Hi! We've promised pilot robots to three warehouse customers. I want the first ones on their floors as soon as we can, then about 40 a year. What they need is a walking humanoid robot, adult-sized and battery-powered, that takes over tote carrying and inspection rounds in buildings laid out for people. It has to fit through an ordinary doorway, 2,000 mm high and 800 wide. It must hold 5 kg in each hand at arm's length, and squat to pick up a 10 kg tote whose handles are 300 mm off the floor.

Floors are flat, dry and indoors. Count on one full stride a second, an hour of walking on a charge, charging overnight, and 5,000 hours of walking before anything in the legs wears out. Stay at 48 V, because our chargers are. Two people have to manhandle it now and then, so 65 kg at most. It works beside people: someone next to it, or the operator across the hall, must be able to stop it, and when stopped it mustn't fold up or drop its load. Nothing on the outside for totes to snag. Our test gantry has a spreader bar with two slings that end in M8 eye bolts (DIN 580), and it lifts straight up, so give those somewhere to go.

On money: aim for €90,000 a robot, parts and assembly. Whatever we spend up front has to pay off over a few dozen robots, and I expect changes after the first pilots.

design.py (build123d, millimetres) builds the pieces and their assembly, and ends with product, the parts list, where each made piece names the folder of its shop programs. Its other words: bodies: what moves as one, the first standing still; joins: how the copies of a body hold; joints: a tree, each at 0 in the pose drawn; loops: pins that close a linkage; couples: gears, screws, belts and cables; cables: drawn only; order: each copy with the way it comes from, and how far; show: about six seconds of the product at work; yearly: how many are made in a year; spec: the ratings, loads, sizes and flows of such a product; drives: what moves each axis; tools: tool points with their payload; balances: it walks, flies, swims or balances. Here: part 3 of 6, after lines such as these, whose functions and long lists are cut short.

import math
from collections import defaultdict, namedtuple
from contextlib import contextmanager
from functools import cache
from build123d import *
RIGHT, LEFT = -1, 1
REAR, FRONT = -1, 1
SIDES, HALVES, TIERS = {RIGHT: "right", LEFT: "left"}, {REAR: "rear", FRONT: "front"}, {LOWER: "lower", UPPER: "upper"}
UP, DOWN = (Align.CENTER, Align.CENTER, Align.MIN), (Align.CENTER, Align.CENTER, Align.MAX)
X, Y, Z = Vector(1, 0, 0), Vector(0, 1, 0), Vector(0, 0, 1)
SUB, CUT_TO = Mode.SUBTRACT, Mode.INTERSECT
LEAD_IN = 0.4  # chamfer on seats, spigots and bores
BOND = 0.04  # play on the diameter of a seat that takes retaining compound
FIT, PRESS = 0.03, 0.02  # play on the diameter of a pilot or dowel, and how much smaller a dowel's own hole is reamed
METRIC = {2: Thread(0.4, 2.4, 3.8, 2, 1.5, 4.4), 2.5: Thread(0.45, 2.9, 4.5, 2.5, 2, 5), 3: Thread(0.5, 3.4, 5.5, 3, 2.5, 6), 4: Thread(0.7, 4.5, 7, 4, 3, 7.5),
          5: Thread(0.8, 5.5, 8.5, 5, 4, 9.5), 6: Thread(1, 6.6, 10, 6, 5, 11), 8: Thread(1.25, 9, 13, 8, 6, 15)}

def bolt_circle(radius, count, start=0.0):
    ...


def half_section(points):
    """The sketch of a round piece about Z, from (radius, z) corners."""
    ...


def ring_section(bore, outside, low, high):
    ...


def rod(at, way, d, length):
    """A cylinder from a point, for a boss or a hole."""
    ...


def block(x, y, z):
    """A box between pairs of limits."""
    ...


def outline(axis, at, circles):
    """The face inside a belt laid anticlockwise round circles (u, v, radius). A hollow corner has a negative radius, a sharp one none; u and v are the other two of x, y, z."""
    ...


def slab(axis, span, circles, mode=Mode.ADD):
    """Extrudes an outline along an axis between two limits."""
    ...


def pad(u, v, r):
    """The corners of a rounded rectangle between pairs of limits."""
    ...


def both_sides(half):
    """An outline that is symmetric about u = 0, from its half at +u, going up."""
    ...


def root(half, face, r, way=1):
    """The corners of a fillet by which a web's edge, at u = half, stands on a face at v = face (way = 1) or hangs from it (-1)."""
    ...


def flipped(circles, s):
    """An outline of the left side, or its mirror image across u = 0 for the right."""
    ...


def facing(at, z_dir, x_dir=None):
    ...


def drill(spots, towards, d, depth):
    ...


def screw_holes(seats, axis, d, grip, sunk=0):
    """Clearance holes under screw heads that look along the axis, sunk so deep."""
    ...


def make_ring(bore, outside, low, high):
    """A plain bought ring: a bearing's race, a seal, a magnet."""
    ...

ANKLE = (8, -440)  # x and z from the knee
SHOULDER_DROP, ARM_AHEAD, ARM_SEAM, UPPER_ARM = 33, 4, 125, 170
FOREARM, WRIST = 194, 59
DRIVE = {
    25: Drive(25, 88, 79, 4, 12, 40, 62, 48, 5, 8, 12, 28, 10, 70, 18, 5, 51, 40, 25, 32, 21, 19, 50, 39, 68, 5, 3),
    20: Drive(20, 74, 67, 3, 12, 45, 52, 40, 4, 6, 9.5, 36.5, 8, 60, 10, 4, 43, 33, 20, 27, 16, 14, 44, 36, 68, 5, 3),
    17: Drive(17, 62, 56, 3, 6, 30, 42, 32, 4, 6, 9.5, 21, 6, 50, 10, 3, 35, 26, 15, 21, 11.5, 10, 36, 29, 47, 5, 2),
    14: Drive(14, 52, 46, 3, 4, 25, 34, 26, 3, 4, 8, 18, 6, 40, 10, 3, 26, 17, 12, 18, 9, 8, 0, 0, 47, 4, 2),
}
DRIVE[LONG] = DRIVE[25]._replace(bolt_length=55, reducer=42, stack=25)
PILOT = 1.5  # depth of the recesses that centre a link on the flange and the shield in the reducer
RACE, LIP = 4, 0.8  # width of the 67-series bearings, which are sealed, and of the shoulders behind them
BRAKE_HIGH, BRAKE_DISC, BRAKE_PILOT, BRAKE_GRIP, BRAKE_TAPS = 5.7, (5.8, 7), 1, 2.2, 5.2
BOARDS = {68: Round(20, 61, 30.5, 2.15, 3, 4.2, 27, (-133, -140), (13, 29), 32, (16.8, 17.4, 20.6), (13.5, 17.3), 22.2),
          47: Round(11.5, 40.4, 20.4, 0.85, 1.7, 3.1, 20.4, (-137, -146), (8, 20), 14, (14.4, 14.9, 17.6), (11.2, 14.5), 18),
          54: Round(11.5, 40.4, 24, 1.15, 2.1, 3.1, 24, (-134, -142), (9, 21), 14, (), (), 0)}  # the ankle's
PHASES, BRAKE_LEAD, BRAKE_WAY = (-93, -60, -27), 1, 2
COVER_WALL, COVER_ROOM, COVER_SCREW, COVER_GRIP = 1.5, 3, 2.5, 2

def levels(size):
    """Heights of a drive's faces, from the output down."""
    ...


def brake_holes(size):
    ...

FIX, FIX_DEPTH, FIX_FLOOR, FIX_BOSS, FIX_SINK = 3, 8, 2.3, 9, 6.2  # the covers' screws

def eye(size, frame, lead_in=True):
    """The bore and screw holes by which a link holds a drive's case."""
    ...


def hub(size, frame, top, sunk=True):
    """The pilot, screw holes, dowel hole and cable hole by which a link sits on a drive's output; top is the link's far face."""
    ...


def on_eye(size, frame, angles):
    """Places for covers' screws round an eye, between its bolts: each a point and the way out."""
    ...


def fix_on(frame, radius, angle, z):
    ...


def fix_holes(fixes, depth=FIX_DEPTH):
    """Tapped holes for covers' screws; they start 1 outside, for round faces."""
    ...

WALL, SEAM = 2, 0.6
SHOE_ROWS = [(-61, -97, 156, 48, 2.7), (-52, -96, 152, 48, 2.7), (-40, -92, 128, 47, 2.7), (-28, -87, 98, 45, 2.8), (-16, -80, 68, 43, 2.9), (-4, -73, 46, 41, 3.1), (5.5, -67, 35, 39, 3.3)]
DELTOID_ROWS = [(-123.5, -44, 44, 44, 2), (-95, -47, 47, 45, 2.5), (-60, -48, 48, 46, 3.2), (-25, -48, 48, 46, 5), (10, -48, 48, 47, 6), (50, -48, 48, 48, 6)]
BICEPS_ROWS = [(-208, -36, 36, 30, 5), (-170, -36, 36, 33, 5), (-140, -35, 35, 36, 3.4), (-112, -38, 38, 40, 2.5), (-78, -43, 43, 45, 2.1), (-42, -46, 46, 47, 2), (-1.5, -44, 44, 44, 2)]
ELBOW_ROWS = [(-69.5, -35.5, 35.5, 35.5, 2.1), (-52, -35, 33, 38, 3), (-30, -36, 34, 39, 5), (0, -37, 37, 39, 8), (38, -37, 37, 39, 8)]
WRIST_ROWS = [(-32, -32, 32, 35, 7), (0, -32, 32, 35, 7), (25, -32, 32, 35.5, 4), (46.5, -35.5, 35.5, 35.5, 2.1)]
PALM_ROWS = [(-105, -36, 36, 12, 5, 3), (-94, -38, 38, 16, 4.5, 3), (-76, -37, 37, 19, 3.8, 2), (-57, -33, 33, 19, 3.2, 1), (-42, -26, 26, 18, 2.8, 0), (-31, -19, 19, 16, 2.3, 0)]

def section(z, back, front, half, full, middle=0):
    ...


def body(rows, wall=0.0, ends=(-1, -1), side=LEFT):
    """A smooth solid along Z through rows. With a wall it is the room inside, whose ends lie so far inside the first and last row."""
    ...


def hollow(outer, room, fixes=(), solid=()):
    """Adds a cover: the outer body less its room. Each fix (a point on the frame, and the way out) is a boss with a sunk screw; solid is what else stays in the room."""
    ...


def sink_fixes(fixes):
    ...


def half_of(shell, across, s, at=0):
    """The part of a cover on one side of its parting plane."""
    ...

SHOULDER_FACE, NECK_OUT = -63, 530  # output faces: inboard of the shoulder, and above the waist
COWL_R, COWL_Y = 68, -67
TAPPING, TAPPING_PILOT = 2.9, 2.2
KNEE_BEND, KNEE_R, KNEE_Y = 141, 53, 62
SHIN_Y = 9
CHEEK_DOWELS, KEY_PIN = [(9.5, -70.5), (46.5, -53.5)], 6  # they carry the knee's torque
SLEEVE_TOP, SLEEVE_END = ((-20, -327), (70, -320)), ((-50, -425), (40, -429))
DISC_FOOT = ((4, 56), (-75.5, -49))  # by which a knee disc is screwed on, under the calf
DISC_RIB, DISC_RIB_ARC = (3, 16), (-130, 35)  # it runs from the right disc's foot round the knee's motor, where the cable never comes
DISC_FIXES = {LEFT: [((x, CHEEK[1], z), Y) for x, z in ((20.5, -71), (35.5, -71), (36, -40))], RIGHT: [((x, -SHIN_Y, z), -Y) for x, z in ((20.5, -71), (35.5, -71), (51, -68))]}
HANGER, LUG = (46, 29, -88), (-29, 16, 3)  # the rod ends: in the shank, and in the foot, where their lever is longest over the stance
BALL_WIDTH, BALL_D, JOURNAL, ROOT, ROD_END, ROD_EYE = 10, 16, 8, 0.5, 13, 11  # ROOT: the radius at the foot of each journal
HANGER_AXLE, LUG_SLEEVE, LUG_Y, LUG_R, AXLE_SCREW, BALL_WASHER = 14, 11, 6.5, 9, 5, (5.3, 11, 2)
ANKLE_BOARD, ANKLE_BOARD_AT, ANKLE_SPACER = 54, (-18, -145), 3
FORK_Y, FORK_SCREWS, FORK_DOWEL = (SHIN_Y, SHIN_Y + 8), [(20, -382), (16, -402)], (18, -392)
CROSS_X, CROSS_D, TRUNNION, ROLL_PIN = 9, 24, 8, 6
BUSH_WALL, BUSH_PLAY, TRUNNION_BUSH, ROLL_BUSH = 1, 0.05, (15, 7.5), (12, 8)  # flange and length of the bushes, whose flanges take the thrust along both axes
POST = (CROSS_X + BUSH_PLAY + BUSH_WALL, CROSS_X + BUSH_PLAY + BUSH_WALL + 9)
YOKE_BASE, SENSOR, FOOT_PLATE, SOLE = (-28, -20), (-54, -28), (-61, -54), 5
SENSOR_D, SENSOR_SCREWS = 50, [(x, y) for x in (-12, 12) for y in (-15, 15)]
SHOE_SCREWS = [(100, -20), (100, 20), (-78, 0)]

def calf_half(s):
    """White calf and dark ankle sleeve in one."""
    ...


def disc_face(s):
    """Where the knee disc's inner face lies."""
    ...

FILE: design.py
def make_knee_disc(s):
    """The disc with the dark plate that fills the calf's cut. Its foot is a box that stands on the knee cheek, or on the right reaches in to the shin beam."""
    with BuildPart() as disc:
        slab("y", (disc_face(s), s * KNEE_Y), [(0, 0, KNEE_R)])
        chamfer(disc.faces().sort_by(Axis.Y)[-1 if s == LEFT else 0].edges(), 2)
        slab("y", (disc_face(s), disc_face(s) + s * 1.8), [(0, 0, KNEE_R - 3), (-44, -49, 4), (-9, -54, 5), (46, -46, 17), (58.5, -30, 10), (62, -10, 7)])
        seat = DISC_FIXES[s][0][0][1]
        slab("y", (seat, disc_face(s) + s * 1.8), pad(*DISC_FOOT, 5))
        slab("y", (seat, disc_face(s)), pad(*[(low + WALL, high - WALL) for low, high in DISC_FOOT], 5 - WALL), SUB)
        if s == RIGHT:
            with BuildSketch(Plane.XZ.offset(-disc_face(s))) as rib:
                SlotArc(Edge.make_circle(KNEE_R - DISC_RIB[0], start_angle=DISC_RIB_ARC[0], end_angle=DISC_RIB_ARC[1]), DISC_RIB[0])
                with Locations((KNEE_R - 6.5, DISC_FOOT[1][1] - 1)):
                    Rectangle(DISC_RIB[0], 30, align=(Align.CENTER, Align.MIN))
            extrude(rib.sketch, -DISC_RIB[1])
        add([rod(at, out, FIX_BOSS, abs(disc_face(s) - seat) + 1) for at, out in DISC_FIXES[s]])
        sink_fixes(DISC_FIXES[s])
    return disc.part


def make_ankle_sleeve(s):
    with BuildPart() as sleeve:
        add(calf_half(s))
        slab("y", (-80, 80), [*SLEEVE_END, *[(u, v - SEAM) for u, v in SLEEVE_TOP[::-1]], (-50, SLEEVE_TOP[0][1] - SEAM)], CUT_TO)
    return sleeve.part


def make_ankle_fork():
    """One of two cheeks that hold the ankle cross"""
    with BuildPart() as fork:
        slab("y", FORK_Y, [(*ANKLE, 9), (*FORK_SCREWS[0], 9)])
        slab("y", FORK_Y, [(-8.5, -414, 16)], SUB)  # the rod end comes here when the foot points down
        drill([(ANKLE[0], FORK_Y[0], ANKLE[1])], Y, TRUNNION + 2, 8)
        drill([(FORK_DOWEL[0], FORK_Y[0], FORK_DOWEL[1])], Y, KEY_PIN + FIT, 8)
        screw_holes([(x, FORK_Y[1], z) for x, z in FORK_SCREWS], Y, 5, 8)
    return fork.part


def root_fillets(part, radius):
    """Rounds the inside corners at which a pair of journals stand on their shoulders."""
    circles = [edge for edge in part.edges().filter_by(GeomType.CIRCLE) if abs(edge.radius - radius) < 0.001]
    fillet(sorted(circles, key=lambda edge: abs(edge.arc_center.Z))[:2], ROOT)


def make_ankle_cross():
    """Its trunnions lie along z"""
    shoulder, end, r = SHIN_Y - BUSH_WALL - BUSH_PLAY, FORK_Y[1], TRUNNION / 2
    with BuildPart() as cross:
        revolve(half_section([(0, -end), (r, -end, LEAD_IN), (r, -shoulder), (CROSS_D / 2, -shoulder, LEAD_IN), (CROSS_D / 2, shoulder, LEAD_IN), (r, shoulder), (r, end, LEAD_IN), (0, end)]), Axis.Z)
        root_fillets(cross, r)
        add([block((s * CROSS_X, s * 20), (-20, 20), (-20, 20)) for s in (-1, 1)], mode=SUB)
        drill([(-20, 0, 0)], X, ROLL_PIN - PRESS, 40)
    return cross.part


def make_ankle_yoke():
    """Hangs on the roll pin, and takes the two push rods"""
    wide, (x, _, z) = LUG_Y, LUG
    with BuildPart() as yoke:
        slab("z", YOKE_BASE, [(0, 0, SENSOR_D / 2), (-26, wide), (-26, -wide)])
        slab("y", (-wide, wide), [(-26, YOKE_BASE[0]), (0, YOKE_BASE[0]), *root(POST[1], YOKE_BASE[1], 4.5), (POST[1] - 2, 5, 2), (POST[0], 7), (POST[0] - 4.5, -11.5, -4.5), (4.5 - POST[0], -11.5, -4.5),
                                  (-POST[0], 7), (-16, 11.5, -4.5), (x, z, LUG_R), (-35, -17, -9)])
        drill([(POST[1], 0, 0)], -X, ROLL_PIN + 2, 2 * POST[1] - 1)
        drill([(x, -wide, z)], Y, LUG_SLEEVE, 2 * wide)
        screw_holes([(*p, YOKE_BASE[1]) for p in SENSOR_SCREWS], Z, 4, 8)
    return yoke.part


def axle_end(spread):
    """An axle ends just inside the balls of its pair of rod ends, so that the screws in its ends clamp them through their washers."""
    return spread + BALL_WIDTH / 2 - 0.1


def tapped_ends(end):
    add([rod((0, 0, s * end), Z * -s, AXLE_SCREW, 8.5) for s in (-1, 1)], mode=SUB)


def make_ball_washer():
    """It bears on 28 mm2 of the ball's face, outside the chamfer of its bore, and is no wider, so that the rod end still tilts"""
    bore, outside, thick = BALL_WASHER
    with BuildPart() as washer:
        revolve(half_section([(bore / 2, 0), (outside / 2, 0), (outside / 2, thick, LEAD_IN), (bore / 2, thick)]), Axis.Z)
    return washer.part


def make_hanger_axle():
    r, journal, shoulder, end = (HANGER_AXLE - BOND) / 2, (JOURNAL - FIT) / 2, HANGER[1] - BALL_WIDTH / 2, axle_end(HANGER[1])
    with BuildPart() as axle:
        revolve(half_section([(0, -end), (journal, -end, 0.2), (journal, -shoulder), (r, -shoulder, 0.2), (r, shoulder, 0.2), (journal, shoulder), (journal, end, 0.2), (0, end)]), Axis.Z)
        root_fillets(axle, journal)
        tapped_ends(end)
    return axle.part


def make_lug_sleeve():
    """It holds the lower rod ends apart, and bears their pin"""
    r, end = (LUG_SLEEVE - BOND) / 2, LUG[1] - BALL_WIDTH / 2
    with BuildPart() as sleeve:
        revolve(half_section([(JOURNAL / 2, -end), (r, -end, 0.2), (r, end, 0.2), (JOURNAL / 2, end)]), Axis.Z)
    return sleeve.part


def make_lug_pin():
    """Without a step, and solid where it leaves the sleeve"""
    r, end = (JOURNAL - FIT) / 2, axle_end(LUG[1])
    with BuildPart() as pin:
        revolve(half_section([(0, -end), (r, -end, 0.2), (r, end, 0.2), (0, end)]), Axis.Z)
        tapped_ends(end)
    return pin.part


def ankle_levers(pitch):
    """Of a push rod about the roll and the pitch axis."""
    hanger = (Rot(Y=-pitch) * Pos(Vector(HANGER) - Vector(ANKLE[0], 0, ANKLE[1]))).position
    moment = Vector(LUG).cross((hanger - Vector(LUG)).normalized())
    return {"roll": moment.X, "pitch": moment.Y}


def make_flanged_bush(bore, flange, length):
    """Its flange's underside is z = 0. It is sold oversize, and takes its size from its seat."""
    inside, outside = (bore + FIT) / 2, bore / 2 + BUSH_WALL + PRESS
    with BuildPart() as bush:
        revolve(half_section([(inside, BUSH_WALL - length), (outside, BUSH_WALL - length, 0.3), (outside, 0), (flange / 2, 0), (flange / 2, BUSH_WALL), (inside, BUSH_WALL, 0.6)]), Axis.Z)
    return bush.part


def make_bush(bore, outside, length):
    """A wrapped bush is sold oversize, and takes its size from its seat."""
    return make_ring(bore + FIT, outside + 0.04, 0, length)


def make_foot_sensor():
    """Bought"""
    with BuildPart() as sensor:
        revolve(half_section([(0, SENSOR[0]), (SENSOR_D / 2, SENSOR[0], 1), (SENSOR_D / 2, SENSOR[1], 1), (0, SENSOR[1])]), Axis.Z)
        for z, towards in zip(SENSOR, (Z, -Z)):
            drill([(*p, z) for p in SENSOR_SCREWS], towards, 4, 10)
    return sensor.part


def make_foot_plate():
    """Stiffens the sole"""
    low, top = FOOT_PLATE
    with BuildPart() as plate:
        slab("z", FOOT_PLATE, [(-64, 0, 26), (5, -20, 22), (70, -20, 22), (122, 0, 26), (70, 20, 22), (5, 20, 22)])
        slab("z", (low + 2.5, top), pad((36, 88), (-30, 30), 10), SUB)
        slab("z", (low + 2.5, top), pad((-66, -34), (-18, 18), 10), SUB)
        screw_holes([(*p, low + 4) for p in SENSOR_SCREWS], -Z, 4, 3, 4)
        screw_holes([(*p, low + 3) for p in SHOE_SCREWS], -Z, 3, 4, 3)
    return plate.part


def make_shoe():
    with BuildPart() as shoe:
        hollow(body(SHOE_ROWS), body(SHOE_ROWS, WALL), solid=[rod((*p, FOOT_PLATE[1]), Z, FIX_BOSS, 70) for p in SHOE_SCREWS])
        drill([(*p, FOOT_PLATE[1]) for p in SHOE_SCREWS], Z, TAPPING_PILOT, 11)
    return shoe.part


def make_sole():
    with BuildPart() as sole:
        extrude(Face(section(0, *SHOE_ROWS[0][1:])), SOLE, dir=Z)
        drill([(*p, 0) for p in SENSOR_SCREWS], Z, METRIC[4].sink, SOLE)  # the foot's screws come out through these
        drill([(*p, 0) for p in SHOE_SCREWS], Z, METRIC[3].sink, SOLE)
    return sole.part


# The ankle's screw drives. The upper rod end is the origin, and the screw points down
# Their lever is only 25 to 29, so each pushes with 980 N on average in walking, and with up to 1620 N as the heel lifts. A planetary roller screw bears that:
# at 20 turns a stride and a stride a second, with a shock factor of 1.5, it lasts 9600 hours (L10). A four-point bearing QJ 203 takes its thrust both ways, and outlasts it.

PUSHER_D, PUSHER_MOTOR, PUSHER_STACK, PUSHER_END = 44, (40, 26, 15), (-86.5, -51.5), -149
PUSHER_CAP, PUSHER_MAIN, PUSHER_NUT, NUT_SLEEVE = (-31, -40.5), (17, 40, -104.5, -92.5), (24, -139.5, -108.5), (-143, -35)
NUT_BARREL = 30  # the sleeve round the nut, under the thrust bearing
THRUST_SHOULDER, THRUST_CORNER = 23, 0.6  # the sleeve's shoulder under the bearing's inner ring, and the corners of its rings
BEARING_NUT, BEARING_PITCH, BEARING_THREAD_END = (22, 5), 1, -94  # across flats and high; on M17 x 1, at 12 N m and with thread locker, it clamps the two halves of the inner ring
STATOR_RING = 37  # bore of the ring that stands on the housing's snap ring, round the windings, and stops the stator
SLEEVE_BORE_END, MAGNET_SEAT = -55, 2  # of the bore into which the screw draws back; depth of the encoder magnet's seat
BRAKE_KEY, BRAKE_KEY_AT, KEYWAY = (3, 10), -46, (1.8, 1.4)  # DIN 6885 A: width and length; its middle; depth of its ways in the sleeve and in the brake disc
ENCODER_HEAD, ENCODER_LEAD = (20, -33, -26), (3.4, -28)  # it counts the nut's turns without a supply too, so the ankle's angles are known at switch-on
SCREW_D, SCREW_LEAD, SCREW_LENGTH, STUD, STUD_LENGTH, PUSH_ROD = 10, 2, 82, 6, 12, 170
JAM_NUT = (-17, 3)  # its seat, from the ball's centre, and its height; one on the cap and one on the push rod set the rod ends parallel
ROD_FOOT = -JAM_NUT[0]  # where the push rod starts, above the lower ball's centre
SET_SCREW, NUT_FLAT = (3, 4, -124), 11  # thread, length and height of the screw that bears on the nut's flat
# Rings hold the roller nut and the thrust bearing's outer ring against their shoulders: the groove's diameter and width, the ring's thickness and breadth
Clip = namedtuple("Clip", "groove slot thick broad")
NUT_CLIP, HOUSING_CLIP = Clip(25.2, 1.3, 1.2, 2.6), Clip(41.2, 1.6, 1.5, 2.3)
MOTOR_WAYS, BRAKE_WAYS = [(y, PUSHER_STACK[1] + 2) for y in (-4, 0, 4)], [(y, PUSHER_CAP[1] - 3.5) for y in (-2, 2)]  # of the leads, through the housing's back
PUSHER_REACH = (327, 375)  # between the rod ends
CAP_FIXES, CAP_GRIP = [fix_on(Location(), PUSHER_D / 2, angle, -36) for angle in range(30, 360, 60)], 12.2
# A pin through the push rod runs in two slots of the housing's nose: it keeps the screw from turning with its nut, and ends the stroke
GUIDE_D, GUIDE_BUSH, GUIDE_PIN, GUIDE_PIN_AT, SLOT_WIDTH = 16, 10, 3, PUSH_ROD - 20, 3.1
GUIDE_SLOT = [ROD_FOOT + GUIDE_PIN_AT - reach for reach in PUSHER_REACH]
GUIDE_END, GUIDE_TIP = GUIDE_SLOT[1] - 4 - GUIDE_BUSH, 15  # round its bush the nose tapers, to clear the calf
# A fork on the cap straddles the hanger axle: the drive swings and tilts between its two rod ends, but can't spin
CAP_BOSS, CAP_TOP, TORQUE_FORK_Y, TORQUE_FORK_FOOT, TORQUE_FORK_PLAY = 14, -22, (11.5, 18.5), 4, 0.3


def groove(r, clip, start, way):
    """The corners of a ring's groove in a face of radius r; it begins at a height, and runs up (way = 1) or down."""
    return [(r, start), (clip.groove / 2, start), (clip.groove / 2, start + way * clip.slot), (r, start + way * clip.slot)]


def make_pusher_housing():
    """One bore takes the thrust bearing, the stator and the cap."""
    r, bore, (_, _, low, high), nose, seat = PUSHER_D / 2, (PUSHER_MOTOR[0] + BOND) / 2, PUSHER_MAIN, GUIDE_D / 2, SCREW_D / 2 + 1
    barrel, floor, bush = NUT_BARREL / 2 + 1, NUT_SLEEVE[0] - 1, GUIDE_END + GUIDE_BUSH
    with BuildPart() as housing:
        revolve(half_section([(r, PUSHER_CAP[0], LEAD_IN), (r, low - 3), (barrel + 2, low - 7), (barrel + 2, PUSHER_END + 2, 2), (nose + 3, PUSHER_END), (nose, PUSHER_END - 3), (nose, bush),
                              (GUIDE_TIP / 2, GUIDE_END, LEAD_IN), (seat, GUIDE_END, LEAD_IN), (seat, bush), (seat - 0.5, bush), (seat - 0.5, floor), (barrel, floor), (barrel, low), (bore, low),
                              *groove(bore, HOUSING_CLIP, high, 1), (bore, PUSHER_CAP[0], LEAD_IN)]), Axis.Z)
        slab("x", (-nose, nose), [(0, z, SLOT_WIDTH / 2) for z in GUIDE_SLOT], SUB)
        add([rod(at + out, -out, METRIC[3].clear, 5) for at, out in CAP_FIXES], mode=SUB)
        for ways, d in ((MOTOR_WAYS, BOARDS[ANKLE_BOARD].way), (BRAKE_WAYS, BRAKE_WAY)):
            drill([(-r, *p) for p in ways], X, d, 5)
    return housing.part


def make_pusher_cap():
    """It holds the encoder's head, the rear bearing and the brake."""
    r, spigot, seat, top = PUSHER_D / 2, (PUSHER_MOTOR[0] - BOND) / 2, (DRIVE[17].bearing + BOND) / 2, JAM_NUT[0]
    (shoulder, face), pilot, head = PUSHER_CAP, (DRIVE[17].brake + BOND) / 2, (ENCODER_HEAD[0] + BOND) / 2
    with BuildPart() as cap:
        revolve(half_section([(STUD / 2, top), (CAP_BOSS / 2, top, 1), (CAP_BOSS / 2, CAP_TOP, 1), (r, CAP_TOP, 1), (r, shoulder), (spigot, shoulder), (spigot, face - BRAKE_PILOT, LEAD_IN),
                              (pilot, face - BRAKE_PILOT, 0.3), (pilot, face), (seat, face, LEAD_IN), (seat, face + RACE), (head, face + RACE), (head, ENCODER_HEAD[2]), (STUD / 2, ENCODER_HEAD[2])]), Axis.Z)
        add([rod(at, -out, 3, 9.5) for at, out in CAP_FIXES], mode=SUB)
        screw_holes([(*p, face + CAP_GRIP) for p in brake_holes(17)], Z, COVER_SCREW, CAP_GRIP, 10)
        drill([(-r, 0, ENCODER_LEAD[1])], X, ENCODER_LEAD[0], r - 5)
        drill([(0, s * sum(TORQUE_FORK_Y) / 2, CAP_TOP) for s in SIDES], -Z, FIX, FIX_DEPTH)  # the fork stands on the side of the shin beam
    return cap.part


def make_torque_fork():
    """Its foot is seated against the cap's boss."""
    slot, boss, foot = (HANGER_AXLE + TORQUE_FORK_PLAY) / 2, CAP_BOSS / 2 + 0.1, CAP_TOP + TORQUE_FORK_FOOT
    with BuildPart() as fork:
        slab("y", TORQUE_FORK_Y, both_sides([(slot + 6.5, CAP_TOP), (slot + 2, 3, 2)]))
        slab("y", TORQUE_FORK_Y, pad((-slot, slot), (foot, 10), 3), SUB)
        slab("z", (CAP_TOP, foot), both_sides([(boss + 2.5, 1), (slot + 6.5, TORQUE_FORK_Y[0])]))
        revolve(half_section([(0, CAP_TOP), (boss + 1, CAP_TOP), (boss, CAP_TOP + 1), (boss, foot), (0, foot)]), Axis.Z, mode=SUB)
        screw_holes([(0, sum(TORQUE_FORK_Y) / 2, foot)], Z, FIX, TORQUE_FORK_FOOT)
    return fork.part


def key_floor():
    """How far the floor of the brake's keyway lies from the axis."""
    return DRIVE[17].shaft / 2 - KEYWAY[0]

def make_nut_sleeve():
    """Rotor, brake disc and rear bearing share one diameter, over which the thrust bearing and its nut pass. Only the thrust bearing locates the sleeve."""
    drum, (main, _, low, _), nut = (PUSHER_MOTOR[2] - BOND) / 2, PUSHER_MAIN, (PUSHER_NUT[0] + BOND) / 2
    (end, top), seat, bore, (key, length) = NUT_SLEEVE, (main - BOND) / 2, SCREW_D / 2 + 0.5, BRAKE_KEY
    with BuildPart() as sleeve:
        revolve(half_section([(0, top - MAGNET_SEAT), (bore, top - MAGNET_SEAT), (bore, top), (drum, top, LEAD_IN), (drum, PUSHER_STACK[0]), (seat, PUSHER_STACK[0], 0.6), (seat, low),
                              (THRUST_SHOULDER / 2, low), (NUT_BARREL / 2, low - 2), (NUT_BARREL / 2, end, LEAD_IN), (nut, end, LEAD_IN), *groove(nut, NUT_CLIP, PUSHER_NUT[1], -1)[::-1],
                              (nut, PUSHER_NUT[2]), (bore, PUSHER_NUT[2]), (bore, SLEEVE_BORE_END), (0, SLEEVE_BORE_END + 2)]), Axis.Z)
        fillet([edge for edge in sleeve.edges().filter_by(GeomType.CIRCLE) if abs(edge.radius - seat) < 0.001 and abs(edge.arc_center.Z - low) < 0.001], ROOT)
        slab("x", (key_floor(), drum), [(0, BRAKE_KEY_AT + s * (length - key) / 2, key / 2) for s in TIERS], SUB)
        drill([(NUT_BARREL / 2, 0, SET_SCREW[2])], -X, SET_SCREW[0], NUT_BARREL / 2 - 5)
    return sleeve.part


def make_brake_key():
    """Its underside is z = 0."""
    key, length = BRAKE_KEY
    with BuildPart() as piece:
        slab("z", (0, key), [(s * (length - key) / 2, 0, key / 2) for s in HALVES])
        chamfer(piece.faces().filter_by(Axis.Z).edges(), 0.2)
    return piece.part


def make_keyed_brake_disc():
    """It floats on the sleeve's key."""
    bore, half = DRIVE[17].shaft, (BRAKE_KEY[0] + FIT) / 2
    with BuildPart() as disc:
        revolve(ring_section(bore, DRIVE[17].brake - 2, *BRAKE_DISC), Axis.Z)
        add(block((0, bore / 2 + KEYWAY[1]), (-half, half), BRAKE_DISC), mode=SUB)
    return disc.part


def make_stator_ring():
    """It is bonded in with the stator."""
    r, low, top = (PUSHER_MOTOR[0] - BOND) / 2, PUSHER_MAIN[3] + HOUSING_CLIP.thick, PUSHER_STACK[0]
    with BuildPart() as ring:
        revolve(half_section([(STATOR_RING / 2, low), (r, low, 0.3), (r, top, 0.3), (STATOR_RING / 2, top)]), Axis.Z)
    return ring.part


def make_clip(clip, lug=0):
    """Sprung into its groove in a bore; lug: the height of its two eyes for the pliers."""
    r = clip.groove / 2
    with BuildPart() as ring:
        with BuildSketch() as flat:
            Circle(r)
            Circle(r - clip.broad, mode=SUB)
            if lug:
                with PolarLocations(r - (lug / 2 + 0.1), 2, -90 - 240 / r, 960 / r):
                    Circle(lug / 2 - 0.2)
                    Circle(0.75, mode=SUB)
            Rectangle(4, 2 * r, align=(Align.CENTER, Align.MAX), mode=SUB)
        extrude(flat.sketch, clip.thick)
    return ring.part


def make_set_screw(d, length):
    """ISO 4026."""
    with BuildPart() as screw:
        revolve(half_section([(0, 0), (d / 2, 0), (d / 2, -length, 0.12 * d), (0, -length)]), Axis.Z)
        with BuildSketch() as socket:
            RegularPolygon(d / 4, 6, major_radius=False)
        extrude(socket.sketch, -0.5 * d, mode=SUB)
    return screw.part


def make_pusher_stator():
    (out, gap, _), (low, high) = PUSHER_MOTOR, PUSHER_STACK
    with BuildPart() as stator:
        revolve(half_section([(gap / 2, high), (gap / 2 + 1.3, high), (gap / 2 + 1.3, high + 3, 1), (out / 2 - 2, high + 3, 1), (out / 2 - 2, high), (out / 2, high), (out / 2, low), (out / 2 - 2, low),
                              (out / 2 - 2, low - 3, 1), (gap / 2 + 1.3, low - 3, 1), (gap / 2 + 1.3, low), (gap / 2, low)]), Axis.Z)
    return stator.part


def make_pusher_rotor():
    return make_ring(PUSHER_MOTOR[2], PUSHER_MOTOR[1] - 1, *PUSHER_STACK)


def make_encoder_head():
    with BuildPart() as head:
        slab("z", ENCODER_HEAD[1:], [(0, 0, ENCODER_HEAD[0] / 2)])
    return head.part


def make_encoder_magnet():
    top, r = NUT_SLEEVE[1], (SCREW_D + 1 - BOND) / 2
    with BuildPart() as magnet:
        revolve(half_section([(0, top + 1.5), (7, top + 1.5), (7, top), (r, top), (r, top - 1.5, 0.3), (0, top - 1.5)]), Axis.Z)
    return magnet.part


def make_thrust_race(inner):
    """The rings are drawn to the balls' pitch circle, and the inner one's two halves as one. It is greased with the roller nut."""
    bore, outside, low, high = PUSHER_MAIN
    seat, pitch = (bore if inner else outside) / 2, (bore + outside) / 4 - 0.05 * inner
    with BuildPart() as race:
        revolve(half_section([(seat, low, THRUST_CORNER), (pitch, low), (pitch, high), (seat, high, THRUST_CORNER)]), Axis.Z)
    return race.part


def make_roller_nut():
    with BuildPart() as nut:
        revolve(ring_section(SCREW_D + 0.1, *PUSHER_NUT), Axis.Z)
        add(block((NUT_FLAT, 20), (-10, 10), (SET_SCREW[2] - 4, SET_SCREW[2] + 4)), mode=SUB)
    return nut.part


def make_roller_screw():
    """Its shoulder is z = 0."""
    with BuildPart() as screw:
        Cylinder(SCREW_D / 2, SCREW_LENGTH, align=UP)
        Cylinder(STUD / 2, STUD_LENGTH, align=DOWN)
    return screw.part


def make_push_rod():
    r = SCREW_D / 2
    with BuildPart() as push_rod:
        revolve(half_section([(0, 0), (4, 0), (4, 3), (r, 12), (r, PUSH_ROD, LEAD_IN), (0, PUSH_ROD)]), Axis.Z)
        drill([(0, 0, 0)], Z, STUD, 16)
        drill([(0, 0, PUSH_ROD)], -Z, STUD, 16)
        drill([(-SCREW_D, 0, GUIDE_PIN_AT)], X, GUIDE_PIN + FIT, 2 * SCREW_D)
    return push_rod.part


def make_rod_end():
    """Its ball's bore lies along y and its stud points down. The narrow eye lets it tilt 27 degrees."""
    with BuildPart() as head:
        slab("y", (-2.5, 2.5), [(0, 0, ROD_EYE), (-4, -ROD_END), (4, -ROD_END)])
        add(rod((0, 0, -ROD_END + 2), -Z, 8, 2))
        add(rod((0, 0, -ROD_END), -Z, STUD, STUD_LENGTH))
        Sphere(BALL_D / 2 + 0.02, rotation=(90, 0, 0), mode=SUB)
    return head.part


def make_rod_ball():
    with BuildPart() as ball:
        Sphere(BALL_D / 2, rotation=(90, 0, 0))
        Box(BALL_D + 1, BALL_WIDTH, BALL_D + 1, mode=CUT_TO)
        drill([(0, -BALL_WIDTH / 2, 0)], Y, JOURNAL, BALL_WIDTH)
        chamfer([edge for edge in ball.edges().filter_by(GeomType.CIRCLE) if abs(edge.radius - JOURNAL / 2) < 0.001], ROOT + 0.1)
    return ball.part


# ---------------------------------------------------------------- shoulder and upper arm
# The shoulder bracket and its covers are drawn for the left arm, about the roll axis.

LIFT_EYE, HUB_TURN = 8.5, 30  # the roll drive looks back; its eye stands so far ahead of the pitch axis, between the screws of the pitch drive's output
LIFT_OUT = LIFT_EYE + levels(20).back - DRIVE[20].eye / 2
LIFT_DRIVE = facing((LIFT_OUT, 0, 0), -X, Z)
LIFT_FACE, LIFT = LIFT_OUT - ARM_AHEAD, 130
LIFT_HUB = facing((LIFT_FACE, 0, 0), -X, Z)
COWL_FIXES = [((x, SHOULDER_FACE + 8, 68), Y) for x in (-20, 20)]
COWL_LENGTH, BARREL_R, SLOT, SLOT_END, CHEEK_REACH = 84, 42, (-14, 28), -58, 56
ARM_TWIST_OUT = 3
ARM_TWIST_DRIVE, ARM_TWIST_HUB = facing((0, 0, ARM_TWIST_OUT - ARM_SEAM), -Z, X), facing((0, 0, ARM_TWIST_OUT), -Z, X)
FORK_BACK, STEM_TOP, COLLAR_DEPTH = LIFT_FACE - 6, -62, 10
SHOULDER_CAP, SHOULDER_CAP_X, ELBOW_CAP, ELBOW_CAP_Y, ELBOW_CAP_HIGH = 58, 46.5, 28, 38.2, (0.8, 4)
ELBOW_OUT, ELBOW_R, TONGUE, ELBOW_BEND = 26.5, 35, 24, 130
ELBOW_DRIVE, ELBOW_HUB = facing((0, ELBOW_OUT, -UPPER_ARM), Y, X) * Rot(Z=60), facing((0, ELBOW_OUT, 0), Y, X)
ARM_WEB = 19  # half width of the upper arm's link
BICEPS_FIXES = {s: [((s * ARM_WEB, 0, z), X * s) for z in (-30, -70)] for s in HALVES}


def shoulder_hub(s):
    return facing((0, s * SHOULDER_FACE, SHOULDER_DROP), Y * s, Z) * Rot(Z=s * HUB_TURN)


def barrel_fixes(s):
    return [fix_on(facing((0, 0, 0), X, Z), DRIVE[20].od / 2, angle, LIFT_EYE) for angle in (180, -60 * s)]


def make_shoulder_bracket(s):
    """From the pitch drive's output to the roll drive"""
    face, disc, web = SHOULDER_FACE + 8, (0, SHOULDER_DROP, 30), (LIFT_EYE - DRIVE[20].eye / 2, LIFT_EYE + DRIVE[20].eye / 2)
    with BuildPart() as bracket:
        slab("y", (SHOULDER_FACE - PILOT, face), [(web[0], SHOULDER_DROP - 31), (web[1], SHOULDER_DROP - 31), disc, *[(at[0], at[2], 6) for at, _ in COWL_FIXES[::-1]], disc])
        slab("x", web, [(0, 0, DRIVE[20].od / 2), (face + 6.5, 62, -6.5), (face, 62.2), (face - 1, 62.2), (face - 1, SHOULDER_DROP - 31), (face + 1, SHOULDER_DROP - 41, -10)])
        hub(20, shoulder_hub(LEFT), 8)
        slab("x", web, pad((face, face + 14), (SHOULDER_DROP - 11, SHOULDER_DROP + 11), 4.5), SUB)  # the cable comes out here
        eye(20, LIFT_DRIVE)
        fix_holes(COWL_FIXES, 8 + PILOT)
        fix_holes(barrel_fixes(LEFT))
        if s == RIGHT:
            mirror(about=Plane.XZ, mode=Mode.REPLACE)
    return bracket.part


def cowl_body(wall):
    plane = Plane(origin=(0, COWL_Y, SHOULDER_DROP), x_dir=Y, z_dir=X)
    arc = Edge.make_ellipse(COWL_LENGTH - wall, COWL_R - wall, plane, 0, 90)
    return Solid.revolve(Face(Wire([arc, Edge.make_line(arc @ 1, plane.origin), Edge.make_line(plane.origin, arc @ 0)])), 360, Axis(plane.origin, Y))


def fork_sweep(grow):
    """Where the arm's fork swings."""
    lift, reach = math.radians(LIFT), CHEEK_REACH + grow
    swept = [(-reach, -60), (90, -60), (100 * math.sin(lift), -100 * math.cos(lift), 49 + grow), (0, 0, reach)]
    return Solid.extrude(outline("x", -80, swept), X * 160)


def make_shoulder_cowl():
    with BuildPart() as cowl:
        hollow(cowl_body(0) - fork_sweep(0), cowl_body(WALL) - fork_sweep(WALL), COWL_FIXES)
        add(block((-LIFT_EYE - 5, LIFT_EYE + 5), (COWL_Y - 1, 60), (-40, SHOULDER_DROP + 30)), mode=SUB)  # the bracket's arm, which the right cowl has on its other side
        add(block((-19, 19), (COWL_Y, -40), (SHOULDER_DROP - 5, SHOULDER_DROP + 5)), mode=SUB)  # the cable's notch
        slab("y", (COWL_Y, SHOULDER_FACE + 9), both_sides([(LIFT_EYE + 5, 1), (0, SHOULDER_DROP, 31)]), SUB)
    return cowl.part


def make_shoulder_barrel():
    """Open toward the shoulder; the right arm has the same piece, turned."""
    with BuildPart() as barrel:
        slab("x", (SLOT[0] + ARM_AHEAD + 1, SLOT[1] + ARM_AHEAD - 1), [(0, 0, BARREL_R)])
        slab("x", (-50, 50), [(0, 0, DRIVE[20].od / 2 + 0.3)], SUB)
        add([rod(at, out, FIX_BOSS, 2) for at, out in barrel_fixes(LEFT)])
        slab("x", (-50, 50), [(0, 0), *bolt_circle(140, 1, 72), *bolt_circle(140, 1, 150), *bolt_circle(140, 1, 228)], SUB)
        sink_fixes(barrel_fixes(LEFT))
    return barrel.part


def deltoid_fixes(s, half):
    return on_eye(17, ARM_TWIST_DRIVE, (0, s * 60)) if half == FRONT else [((FORK_BACK, 0, z), -X) for z in (-36, -105)]


def make_shoulder_fork():
    """From the roll drive's output to the twist drive"""
    eye_z, r = [ARM_TWIST_OUT - ARM_SEAM - z for z in (levels(17).back, levels(17).mouth)], DRIVE[17].od / 2
    with BuildPart() as fork:
        slab("z", (eye_z[0] - COLLAR_DEPTH, STEM_TOP), [(FORK_BACK, -14), (-17, -33.5, 2), (-3, -33.5, 2), (-3, 33.5, 2), (-17, 33.5, 2), (FORK_BACK, 14)])  # a collar that spreads the arm's moment round the eye
        add(block((-r - 1, r), (-50, 50), (eye_z[1], STEM_TOP)), mode=SUB)
        slab("z", (eye_z[0] - COLLAR_DEPTH, eye_z[0]), [(0, 0, r + 0.5)], SUB)
        slab("z", eye_z, [(-3, -33.5, 2), (0, 0, r), (-3, 33.5, 2), (0, 0, r)])
        slab("x", (FORK_BACK, LIFT_FACE + PILOT), both_sides([(23, STEM_TOP), (43, -27, -20), (0, 0, 30)]))
        hub(20, LIFT_HUB, 6)
        eye(17, ARM_TWIST_DRIVE, lead_in=False)
        fix_holes(on_eye(17, ARM_TWIST_DRIVE, (0, 60, -60)), 7)
        fix_holes(deltoid_fixes(LEFT, REAR), 7.5)
    return fork.part


def cheek_outline(s, wall):
    """The fork's side, with its raised outer corner."""
    return flipped([(0, 0, 45 - wall), (-70, -130), (70, -130), (60, -20), (33, 33, 8 - wall)], s)


@cache
def deltoid_shell(s):
    outer, room = (body(DELTOID_ROWS, wall) & Solid.extrude(outline("x", -60, cheek_outline(s, wall)), X * 120) for wall in (0, WALL))
    lining = block((SLOT[0] - WALL, SLOT[1] + WALL), (-70, 70), (SLOT_END - WALL, 80))
    with BuildPart() as shell:
        hollow(outer, room & block((1.5 - SHOULDER_CAP_X, SHOULDER_CAP_X - 1.5), (-70, 70), (-140, 80)), deltoid_fixes(s, 1) + deltoid_fixes(s, -1), [lining])  # with a floor under each cap
        slab("y", (-70, 70), pad(SLOT, (SLOT_END, 80), 5), SUB)
        slab("x", (SLOT[0] - 3, SLOT[1] + 3), [(0, 0, DRIVE[20].od / 2 + 3.5)], SUB)
        add(block((SLOT[0] - 3, SLOT[1] + 3), (-24, 24), (SLOT_END - 3, 0)), mode=SUB)  # for the fork's stem and the cable
        for t in (-1, 1):
            drill([(t * SHOULDER_CAP_X, 0, 0)], X * t, SHOULDER_CAP + 0.4, 5)
    return shell.part


def make_deltoid(s, half):
    return half_of(deltoid_shell(s), X, half)


def make_seam_ring():
    """One of two equal halves, each bonded into its shell."""
    top, inside = BICEPS_ROWS[-1][0], BICEPS_ROWS[-1][3] - WALL - 0.2
    with BuildPart() as ring:
        revolve(half_section([(37.5, -8), (inside, -8, LEAD_IN), (inside, top), (43, top), (43, 1), (37.5, 1)]), Axis.Z)
    return half_of(ring.part, X, FRONT)


def make_upper_arm_link():
    """From the twist drive's output to the elbow drive"""
    eye_y, low, elbow = (ELBOW_OUT + levels(17).mouth, ELBOW_OUT + levels(17).back), ARM_TWIST_OUT - 8, (0, -UPPER_ARM, DRIVE[17].od / 2)
    with BuildPart() as link:
        slab("z", (low, ARM_TWIST_OUT + PILOT), [(0, 0, 25)])
        neck = [elbow, (14, -150, 16), (ARM_WEB + 20, -112, -20)]
        slab("y", (-4, 4), both_sides([*neck, *root(ARM_WEB, low, 5, -1)]))
        slab("y", (-4, eye_y[1]), both_sides([*neck, (ARM_WEB, -34)]))
        slab("y", (-4, eye_y[0]), [(0, -UPPER_ARM, DRIVE[17].od / 2 + 1.5)], SUB)
        slab("y", (-11, 11), pad((-4, 4), (-116, -34), 3))
        slab("y", (-4, 4), pad((-7, 7), (low - 20, low), 4.5), SUB)  # the cable comes out here
        hub(17, ARM_TWIST_HUB, 10, sunk=False)
        eye(17, ELBOW_DRIVE)
        fix_holes(BICEPS_FIXES[FRONT] + BICEPS_FIXES[REAR])
    return link.part


def elbow_sweep(grow):
    """Where the forearm's cheeks pass, in the upper arm."""
    bend = math.radians(ELBOW_BEND)
    return [(0, -UPPER_ARM, ELBOW_R + 2 + grow), (-60, -UPPER_ARM - 60), (120, -UPPER_ARM - 60), (110 * math.sin(bend), -UPPER_ARM - 110 * math.cos(bend), ELBOW_R + 2 + grow)]


def biceps_body(wall):
    with BuildPart() as solid:
        add(body(BICEPS_ROWS, wall))
        slab("y", (-60, 60), [(0, -UPPER_ARM, ELBOW_R - wall), (70, -100), (70, 10), (-70, 10), (-70, -100)], CUT_TO)
        for s in SIDES:
            slab("y", (s * (TONGUE - wall), s * 60), elbow_sweep(wall), SUB)
        for top, d in ((-60, 45), (BAND[0] + 1, BAND_D + 1.5)):  # the elbow bracket and the forearm's band at full bend
            add(rod((0, 0, top + 0.75 * wall), -Z, d + 1.5 * wall, 100).moved(Pos(Z=-UPPER_ARM) * Rot(Y=-ELBOW_BEND)), mode=SUB)
    return solid.part


@cache
def biceps_shell():
    with BuildPart() as shell:
        hollow(biceps_body(0), biceps_body(WALL), BICEPS_FIXES[FRONT] + BICEPS_FIXES[REAR])
        slab("y", (-60, 60), [(0, -UPPER_ARM, DRIVE[17].od / 2 + 0.6)], SUB)
        add(rod((-DRIVE[17].od / 2, 0, levels(17).end), Z, 9, 20).moved(ELBOW_DRIVE), mode=SUB)  # the cable's notch
    return shell.part


def make_biceps(half):
    return half_of(biceps_shell(), X, half)


# ---------------------------------------------------------------- forearm and wrist

BAND, BAND_D = (-70, -147), 71  # the dark band, from the elbow
FORE_OUT = -68
FORE_HUB, FORE_DRIVE = facing((0, 0, FORE_OUT), Z, X), facing((0, 0, FOREARM + FORE_OUT), Z, X)
ELBOW_FIXES = {LEFT: [((0, 31, -50), Y)], RIGHT: [((0, -19.5, FORE_OUT + 3.5), -Y)]}
BAND_SCREWS = on_eye(14, FORE_DRIVE, (0, 180))
WRIST_OUT, WRIST_R, WRIST_TONGUE, WRIST_ARM = 24, 30, 21.5, (26.5, 31.5)
WRIST_DRIVE = facing((0, WRIST_OUT, 0), Y, X)
WRIST_FIXES, WRIST_TIES = [((0, WRIST_ARM[1], 30), Y)], [(x, 40) for x in (-22, 22)]
ELBOW_VENT, WRIST_VENT = [(-25, -40, 1.2), (-24, -22, 1.2)], [(6, -17, 1.2), (-2, -6, 1.2)]  # a slit in each cheek
TONGUE_FIXES = on_eye(14, WRIST_DRIVE, (0, -90))
# The forearm's bone is a channel round the twist motor, stepped to fit between it and the band: half widths and heights of the steps outside and inside, and where the two begin
CHANNEL, CHANNEL_ROOM, CHANNEL_Y, CHANNEL_Z = [(11.5, WRIST_ARM[1]), (16, 29), (21, 26), (25, 22)], [(12, WRIST_ARM[0]), (18, 23.7)], 19.5, (47.5, 58)
CHANNEL_CORNER, CHANNEL_RELIEF = 5.5, (DRIVE[14].od + 0.6, 6)  # the room's round corners, and the ring under the eye that clears them off the motor
SERVO_R, SERVO_X, SERVO_FLANGE, SERVO_FOOT, SERVO_SCREWS = 20, 22, 3.5, (-37, -31), [(x, y) for x in (-9, 9) for y in (-10, 10)]
SERVO_BOLTS = bolt_circle(8, 4, 45)
HAND_FORK, HAND_BASE, HAND_SCREWS = (SERVO_X + 0.5, SERVO_X + 5.5), (-27, -21), [(x, y) for x in (-10, 10) for y in (-7, 7)]
HAND_WAY, HAND_GROOVE, SERVO_SOCKET = 7, (4.2, 2.5), SERVO_X - 6  # the hand's cable leaves the servo on its axis, and lies in a groove of the fork


def make_elbow_bracket():
    """Joins the outputs of the elbow and forearm drives"""
    with BuildPart() as bracket:
        slab("y", (ELBOW_OUT - PILOT, ELBOW_OUT + 8), [(0, 0, 25)])
        slab("y", (ELBOW_OUT - PILOT, 31), both_sides([(12, FORE_OUT - PILOT), (12, -52, 6), (0, 0, 25)]))
        slab("z", (FORE_OUT - PILOT, FORE_OUT + 7), both_sides([(0, 0, 19.5), (22, 19, -6), (16, ELBOW_OUT - PILOT)]))
        hub(17, ELBOW_HUB, 8)
        hub(14, FORE_HUB, 7, sunk=False)
        fix_holes(ELBOW_FIXES[LEFT], 6)
        fix_holes(ELBOW_FIXES[RIGHT])
    return bracket.part


def forked(rows, radius, wall, below):
    """A fork's body: its cheeks end round, above (below = -1) or under (1) their axis."""
    with BuildPart() as solid:
        add(body(rows, wall))
        slab("y", (-60, 60), [(0, 0, radius - wall), *[(-below * x, below * 80) for x in (-50, 50)]], CUT_TO)
    return solid.part


@cache
def elbow_shell():
    bend = math.radians(180 - ELBOW_BEND)
    with BuildPart() as shell:
        hollow(forked(ELBOW_ROWS, ELBOW_R, 0, -1), forked(ELBOW_ROWS, ELBOW_R, WALL, -1), ELBOW_FIXES[LEFT] + ELBOW_FIXES[RIGHT])
        slab("y", (-TONGUE - 1, TONGUE + 1), [(-50, -37), (-4, -37), (100 * math.sin(bend), -100 * math.cos(bend), 42), (100, 60), (-50, 60)], SUB)
        drill([(0, 0, 0)], -Y, DRIVE[17].od + 1.4, 0.6 - ELBOW_OUT - levels(17).end)
        for s in SIDES:
            drill([(0, s * ELBOW_CAP_Y, 0)], Y * s, ELBOW_CAP + 0.4, 5)
            slab("y", (s * 28, s * 45), ELBOW_VENT, SUB)
    return shell.part


def make_elbow_shell(s):
    return half_of(elbow_shell(), Y, s)


def make_wrist_bracket():
    """Holds the forearm drive, and takes the wrist drive's output"""
    eye_z, web = [FOREARM + FORE_OUT + z for z in (levels(14).mouth, levels(14).back)], CHANNEL[0][0]
    with BuildPart() as bracket:
        for half, top in CHANNEL:
            slab("y", (CHANNEL_Y, top), pad((-half, half), (CHANNEL_Z[0], eye_z[1]), 0))
        for half, top in CHANNEL_ROOM:
            slab("y", (CHANNEL_Y, top), pad((-half, half), (CHANNEL_Z[1], eye_z[0]), CHANNEL_CORNER), SUB)
        drill([(0, 0, eye_z[0])], -Z, *CHANNEL_RELIEF)
        slab("z", eye_z, both_sides([(0, 0, DRIVE[14].od / 2), (CHANNEL[-1][0], CHANNEL_Y)]))
        slab("y", (CHANNEL_Y, WRIST_ARM[1]), pad((-web, web), (WRIST_R + 3, CHANNEL_Z[1]), 0))
        slab("y", (CHANNEL_Y, CHANNEL[1][1]), both_sides([(web, WRIST_R + 3), *root(web, CHANNEL_Z[0], 4.2, -1)]))
        slab("y", (WRIST_OUT - PILOT, WRIST_ARM[1]), both_sides([(0, 0, 21), (web + 10, 32, -10), (web, 42)]))
        slab("y", (WRIST_ARM[1] - 2.5, WRIST_ARM[1]), [(0, 0, 3), (24, 0, 3)], SUB)  # the cable's groove
        eye(14, FORE_DRIVE, lead_in=False)
        hub(14, WRIST_DRIVE, WRIST_ARM[1] - WRIST_OUT)
        fix_holes(BAND_SCREWS, 7)
        fix_holes(WRIST_FIXES, 9)
    return bracket.part


def make_forearm_band():
    """One of two equal halves."""
    low, high = (FOREARM + z for z in BAND[::-1])
    with BuildPart() as band:
        hollow(rod((0, 0, low), Z, BAND_D, high - low), rod((0, 0, low), Z, BAND_D - 3.6, high - low), BAND_SCREWS)
    return half_of(band.part, X, FRONT)


@cache
def wrist_shell():
    with BuildPart() as shell:
        hollow(forked(WRIST_ROWS, WRIST_R, 0, 1), forked(WRIST_ROWS, WRIST_R, WALL, 1), WRIST_FIXES, [rod((x, -50, z), Y, FIX_BOSS, 100) for x, z in WRIST_TIES])
        slab("x", (-50, 50), pad((-WRIST_TONGUE - 1.5, WRIST_TONGUE + 1.5), (-50, WRIST_R + 2), 1), SUB)
        slab("y", (-45, 45), WRIST_VENT, SUB)
        sink_fixes([((x, 0, z), -Y) for x, z in WRIST_TIES])
        drill([(x, 0, z) for x, z in WRIST_TIES], Y, TAPPING_PILOT, 10)
    return shell.part


def make_wrist_shell(s):
    return half_of(wrist_shell(), Y, s)


def make_wrist_link():
    """Holds the wrist drive and the servo"""
    with BuildPart() as link:
        slab("y", (WRIST_OUT + levels(14).mouth, WRIST_OUT + levels(14).back), both_sides([(14, SERVO_FOOT[1]), (19, -29, -5), (0, 0, DRIVE[14].od / 2)]))
        slab("z", SERVO_FOOT, pad((-14, 14), (-14, 14), 0))
        eye(14, WRIST_DRIVE)
        screw_holes([(*p, SERVO_FOOT[1]) for p in SERVO_SCREWS], Z, 3, 6)
        fix_holes(TONGUE_FIXES, 7)
    return link.part


def make_wrist_tongue():
    end = SERVO_R - WRIST + 0.8
    side = lambda wall: both_sides([(WRIST_R - 2 - wall, end - wall), (0, 0, WRIST_R - wall)])
    with BuildPart() as tongue:
        hollow(Solid.extrude(outline("y", -WRIST_TONGUE, side(0)), Y * 2 * WRIST_TONGUE), Solid.extrude(outline("y", WALL - WRIST_TONGUE, side(WALL)), Y * 2 * (WRIST_TONGUE - WALL)), TONGUE_FIXES)
        for s in SIDES:
            slab("y", (s * 12, s * 30), [(0, 0, DRIVE[14].od / 2 + 0.6)], SUB)
        drill([(0, -12, -DRIVE[14].od / 2)], -Y, 8, 10)  # the cable's notch
    return tongue.part


def make_wrist_servo():
    """Its axis is x."""
    with BuildPart() as servo:
        slab("x", (-SERVO_X, SERVO_X), [(0, 0, SERVO_R)])
        add(block((-14, 14), (-14, 14), (10, WRIST + SERVO_FOOT[0])))
        for s in HALVES:
            drill([(s * SERVO_X, 0, 0)], X * -s, 24.2, SERVO_FLANGE)
        drill([(-SERVO_X, 0, 0)], X, 8.04, 2 * SERVO_X)
        drill([(*p, WRIST + SERVO_FOOT[0]) for p in SERVO_SCREWS], -Z, 3, 7)
    return servo.part


def make_servo_output():
    """A flange at each end; the bus comes out again at a socket in the front one's hollow."""
    with BuildPart() as output:
        slab("x", (-SERVO_X, SERVO_X), [(0, 0, 4)])
        for s in HALVES:
            slab("x", (s * (SERVO_X - SERVO_FLANGE + 0.1), s * HAND_FORK[0]), [(0, 0, 12)])
            drill([(s * HAND_FORK[0], *p) for p in SERVO_BOLTS], X * -s, 2.5, SERVO_FLANGE + 0.5)
        drill([(SERVO_SOCKET, 0, 0)], X, 6, 10)
    return output.part


def make_hand_fork():
    with BuildPart() as fork:
        slab("x", (-HAND_FORK[1], HAND_FORK[1]), both_sides([(17, HAND_BASE[0]), (0, 0, SERVO_R)]))
        add(block((-HAND_FORK[0], HAND_FORK[0]), (-30, 30), (HAND_BASE[1], 30)), mode=SUB)
        for s in HALVES:
            screw_holes([(s * (HAND_FORK[1] - 2.5), *p) for p in SERVO_BOLTS], X * s, 2.5, 4, 3)
        screw_holes([(*p, HAND_BASE[1] - 3) for p in HAND_SCREWS], Z, 3, 3, 3)
        drill([(HAND_FORK[0], 0, 0)], X, HAND_WAY, 10)
        r, deep = HAND_GROOVE[0] / 2, HAND_GROOVE[1]
        slab("x", (HAND_FORK[1] - deep, HAND_FORK[1]), [(0, 0, r), (0, -40, r)], SUB)
        for x, top in ((0, HAND_BASE[0] + deep), (HAND_FORK[0] + 1, HAND_BASE[1] + 2)):
            slab("z", (HAND_BASE[0], top), [(x, 0, r), (40, 0, r)], SUB)
    return fork.part


# ---------------------------------------------------------------- hand
# A finger is drawn about its knuckle, which lies along x; it points down, and closes toward -y.

PALM_TOP, PALM_FACE, PAD = PALM_ROWS[-1][0], -11, 2
KNUCKLES = {"index": (27, -108), "middle": (9, -110), "ring": (-9, -109), "little": (-27, -106)}
KNUCKLE_Y, FIST = 3, 76
FINGER_W, FINGER_R, GAP = 7.8, 7, (-4.7, 4.7)
HEAD_X, LINK_X, KEY, HUB_D = (-4.5, 3), (3.2, 4.4), 5, 11
GLUE, RUN = 0.1, 0.3  # play in a printed hole for a key or pin that is bonded, and for one that turns
KEY_SEAT = (-(KEY + GLUE) / 2, (KEY + GLUE) / 2)
MOTOR_SIDE, MOTOR_END, MOTOR_SCREW = 12, 40, 36
PHALANX, CRANK, CURL = 34, (4.6, -4.6), (-3.9, -3.9)  # the link runs from a stud on the motor to a pin in the outer phalanx
THUMB_AT, THUMB_OUT, THUMB_LEAN, THUMB_TIP, THUMB_POSE = (22, -1.5, -45), (38, -38), 22, 30, (44, 25)
CONVERTER = ((-19, 1), (-9, 9), (-60, -53))  # in the palm
FINGERTIP, THUMB_BONE = [(-9, -19, -2.5), (-9, -36, 5)], [(0, 0, FINGER_R), (-3, -THUMB_TIP, 5.5)]  # the circles between which their gripping faces lie
TIP_R, TIP_SEAM = 6.2, (-19.5, -18.5)  # the last joint
FINGER_PAD, FINGER_PAD_AT, THUMB_PAD_AT = (11, 13, 1), -27, -22
PAD_OUTLINE = [(-12, -37, 4), (-25, -60, 4), (-28, -90, 5), (28, -90, 5), (26, -66, 4), (11, -56, -4), (3, -37, 4)]


def finger_frame(s, x, z):
    return Pos(x, s * KNUCKLE_Y, z) * Rot(Z=0 if s == LEFT else 180)


def swivel_frame(s):
    """The thumb's swivel motor lies across the palm."""
    return facing((THUMB_AT[0], s * THUMB_AT[1], THUMB_AT[2]), -X, Z * s)


THUMB_MOTOR = Pos(THUMB_OUT[0], 0, THUMB_OUT[1]) * Rot(Y=-THUMB_LEAN) * Rot(Z=-90)


def turned(p, angle):
    """A point (y, z) of a finger after it has closed by the angle."""
    c, s = math.cos(math.radians(angle)), math.sin(math.radians(angle))
    return p[0] * c + p[1] * s, p[1] * c - p[0] * s


LINK_LENGTH = math.dist(CRANK, (CURL[0], CURL[1] - PHALANX))


def curl(angle):
    """How far the link closes the outer phalanx when the knuckle closes by the angle."""
    y, z = turned(CRANK, -angle)
    reach, arm = math.hypot(y, z + PHALANX), math.hypot(*CURL)
    spread = math.acos((reach ** 2 + arm ** 2 - LINK_LENGTH ** 2) / (2 * reach * arm))
    return math.degrees(math.atan2(CURL[1], CURL[0]) - math.atan2(z + PHALANX, y) - spread) % 360


def motor_socket(frame):
    side = MOTOR_SIDE / 2 + 0.15
    add(block((-side, side), (-side, side), (0, MOTOR_END + 3)).moved(frame), mode=SUB)


def make_wrist_spacer():
    with BuildPart() as spacer:
        slab("z", (PALM_TOP, HAND_BASE[0]), [(-3, 0, 15), (3, 0, 15)])
        screw_holes([(*p, HAND_BASE[0]) for p in HAND_SCREWS], Z, 3, 4)
        drill([(0, 0, PALM_TOP)], Z, HAND_WAY, 4)
    return spacer.part


def palm_screws(s):
    """Seats of the screws that hold the motors."""
    return [(x, s * (PALM_FACE + 2.5), z + MOTOR_SCREW) for x, z in KNUCKLES.values()] + [(THUMB_AT[0] - MOTOR_SCREW, s * (PALM_FACE + 2), THUMB_AT[2])]


def make_palm(s):
    x, y, z = THUMB_AT
    with BuildPart() as palm:
        add(body(PALM_ROWS))
        add(block((-50, 50), (PALM_FACE, -40), (-130, 0)), mode=SUB)
        for u, w in KNUCKLES.values():
            motor_socket(finger_frame(LEFT, u, w))
            slab("x", (u - FINGER_W - 1.3, u + FINGER_W + 1.3), [(KNUCKLE_Y, w, FINGER_R + 2.5), (-30, w, FINGER_R + 2.5), (-30, w - 20), (KNUCKLE_Y + FINGER_R + 2.5, w - 20)], SUB)
        motor_socket(swivel_frame(LEFT))
        slab("z", (z - FINGER_W - 1, z + FINGER_W + 1), [(x, y, 9.2), (x, -40, 9.2), (60, -40), (60, y, 9.2)], SUB)
        add(block((-30, 30), (0, 7), (-68, -62)), mode=SUB)  # the gallery for the motors' leads
        add(block((-20, 3), (1, 13), (-65, -41)), mode=SUB)
        add(block((0, x), (1, 7.5), (z - 2, z + 2)), mode=SUB)
        add(block((CONVERTER[0][0] - RUN, CONVERTER[0][1] + RUN), (PALM_FACE, 2), (CONVERTER[2][0], CONVERTER[2][1] + 2 * RUN)), mode=SUB)  # the converter slides in here, under the pad
        drill([(0, 0, PALM_TOP + 2)], (-2, 9.5, -12), 6, 18)  # the cable's way, past the swivel motor
        drill([(*p, PALM_TOP) for p in HAND_SCREWS], -Z, TAPPING_PILOT, 9)
        screw_holes(palm_screws(LEFT), -Y, 2, 8, 3)
        if s == RIGHT:
            mirror(about=Plane.XZ, mode=Mode.REPLACE)
    return palm.part


def make_palm_pad():
    with BuildPart() as pad_:
        slab("z", (0, PAD), PAD_OUTLINE)
        drill([(x, z, 0) for x, _, z in palm_screws(LEFT)], Z, 4, PAD)  # over the motors' screws
    return pad_.part


def make_hand_converter():
    with BuildPart() as module:
        add(block(*CONVERTER))
    return module.part
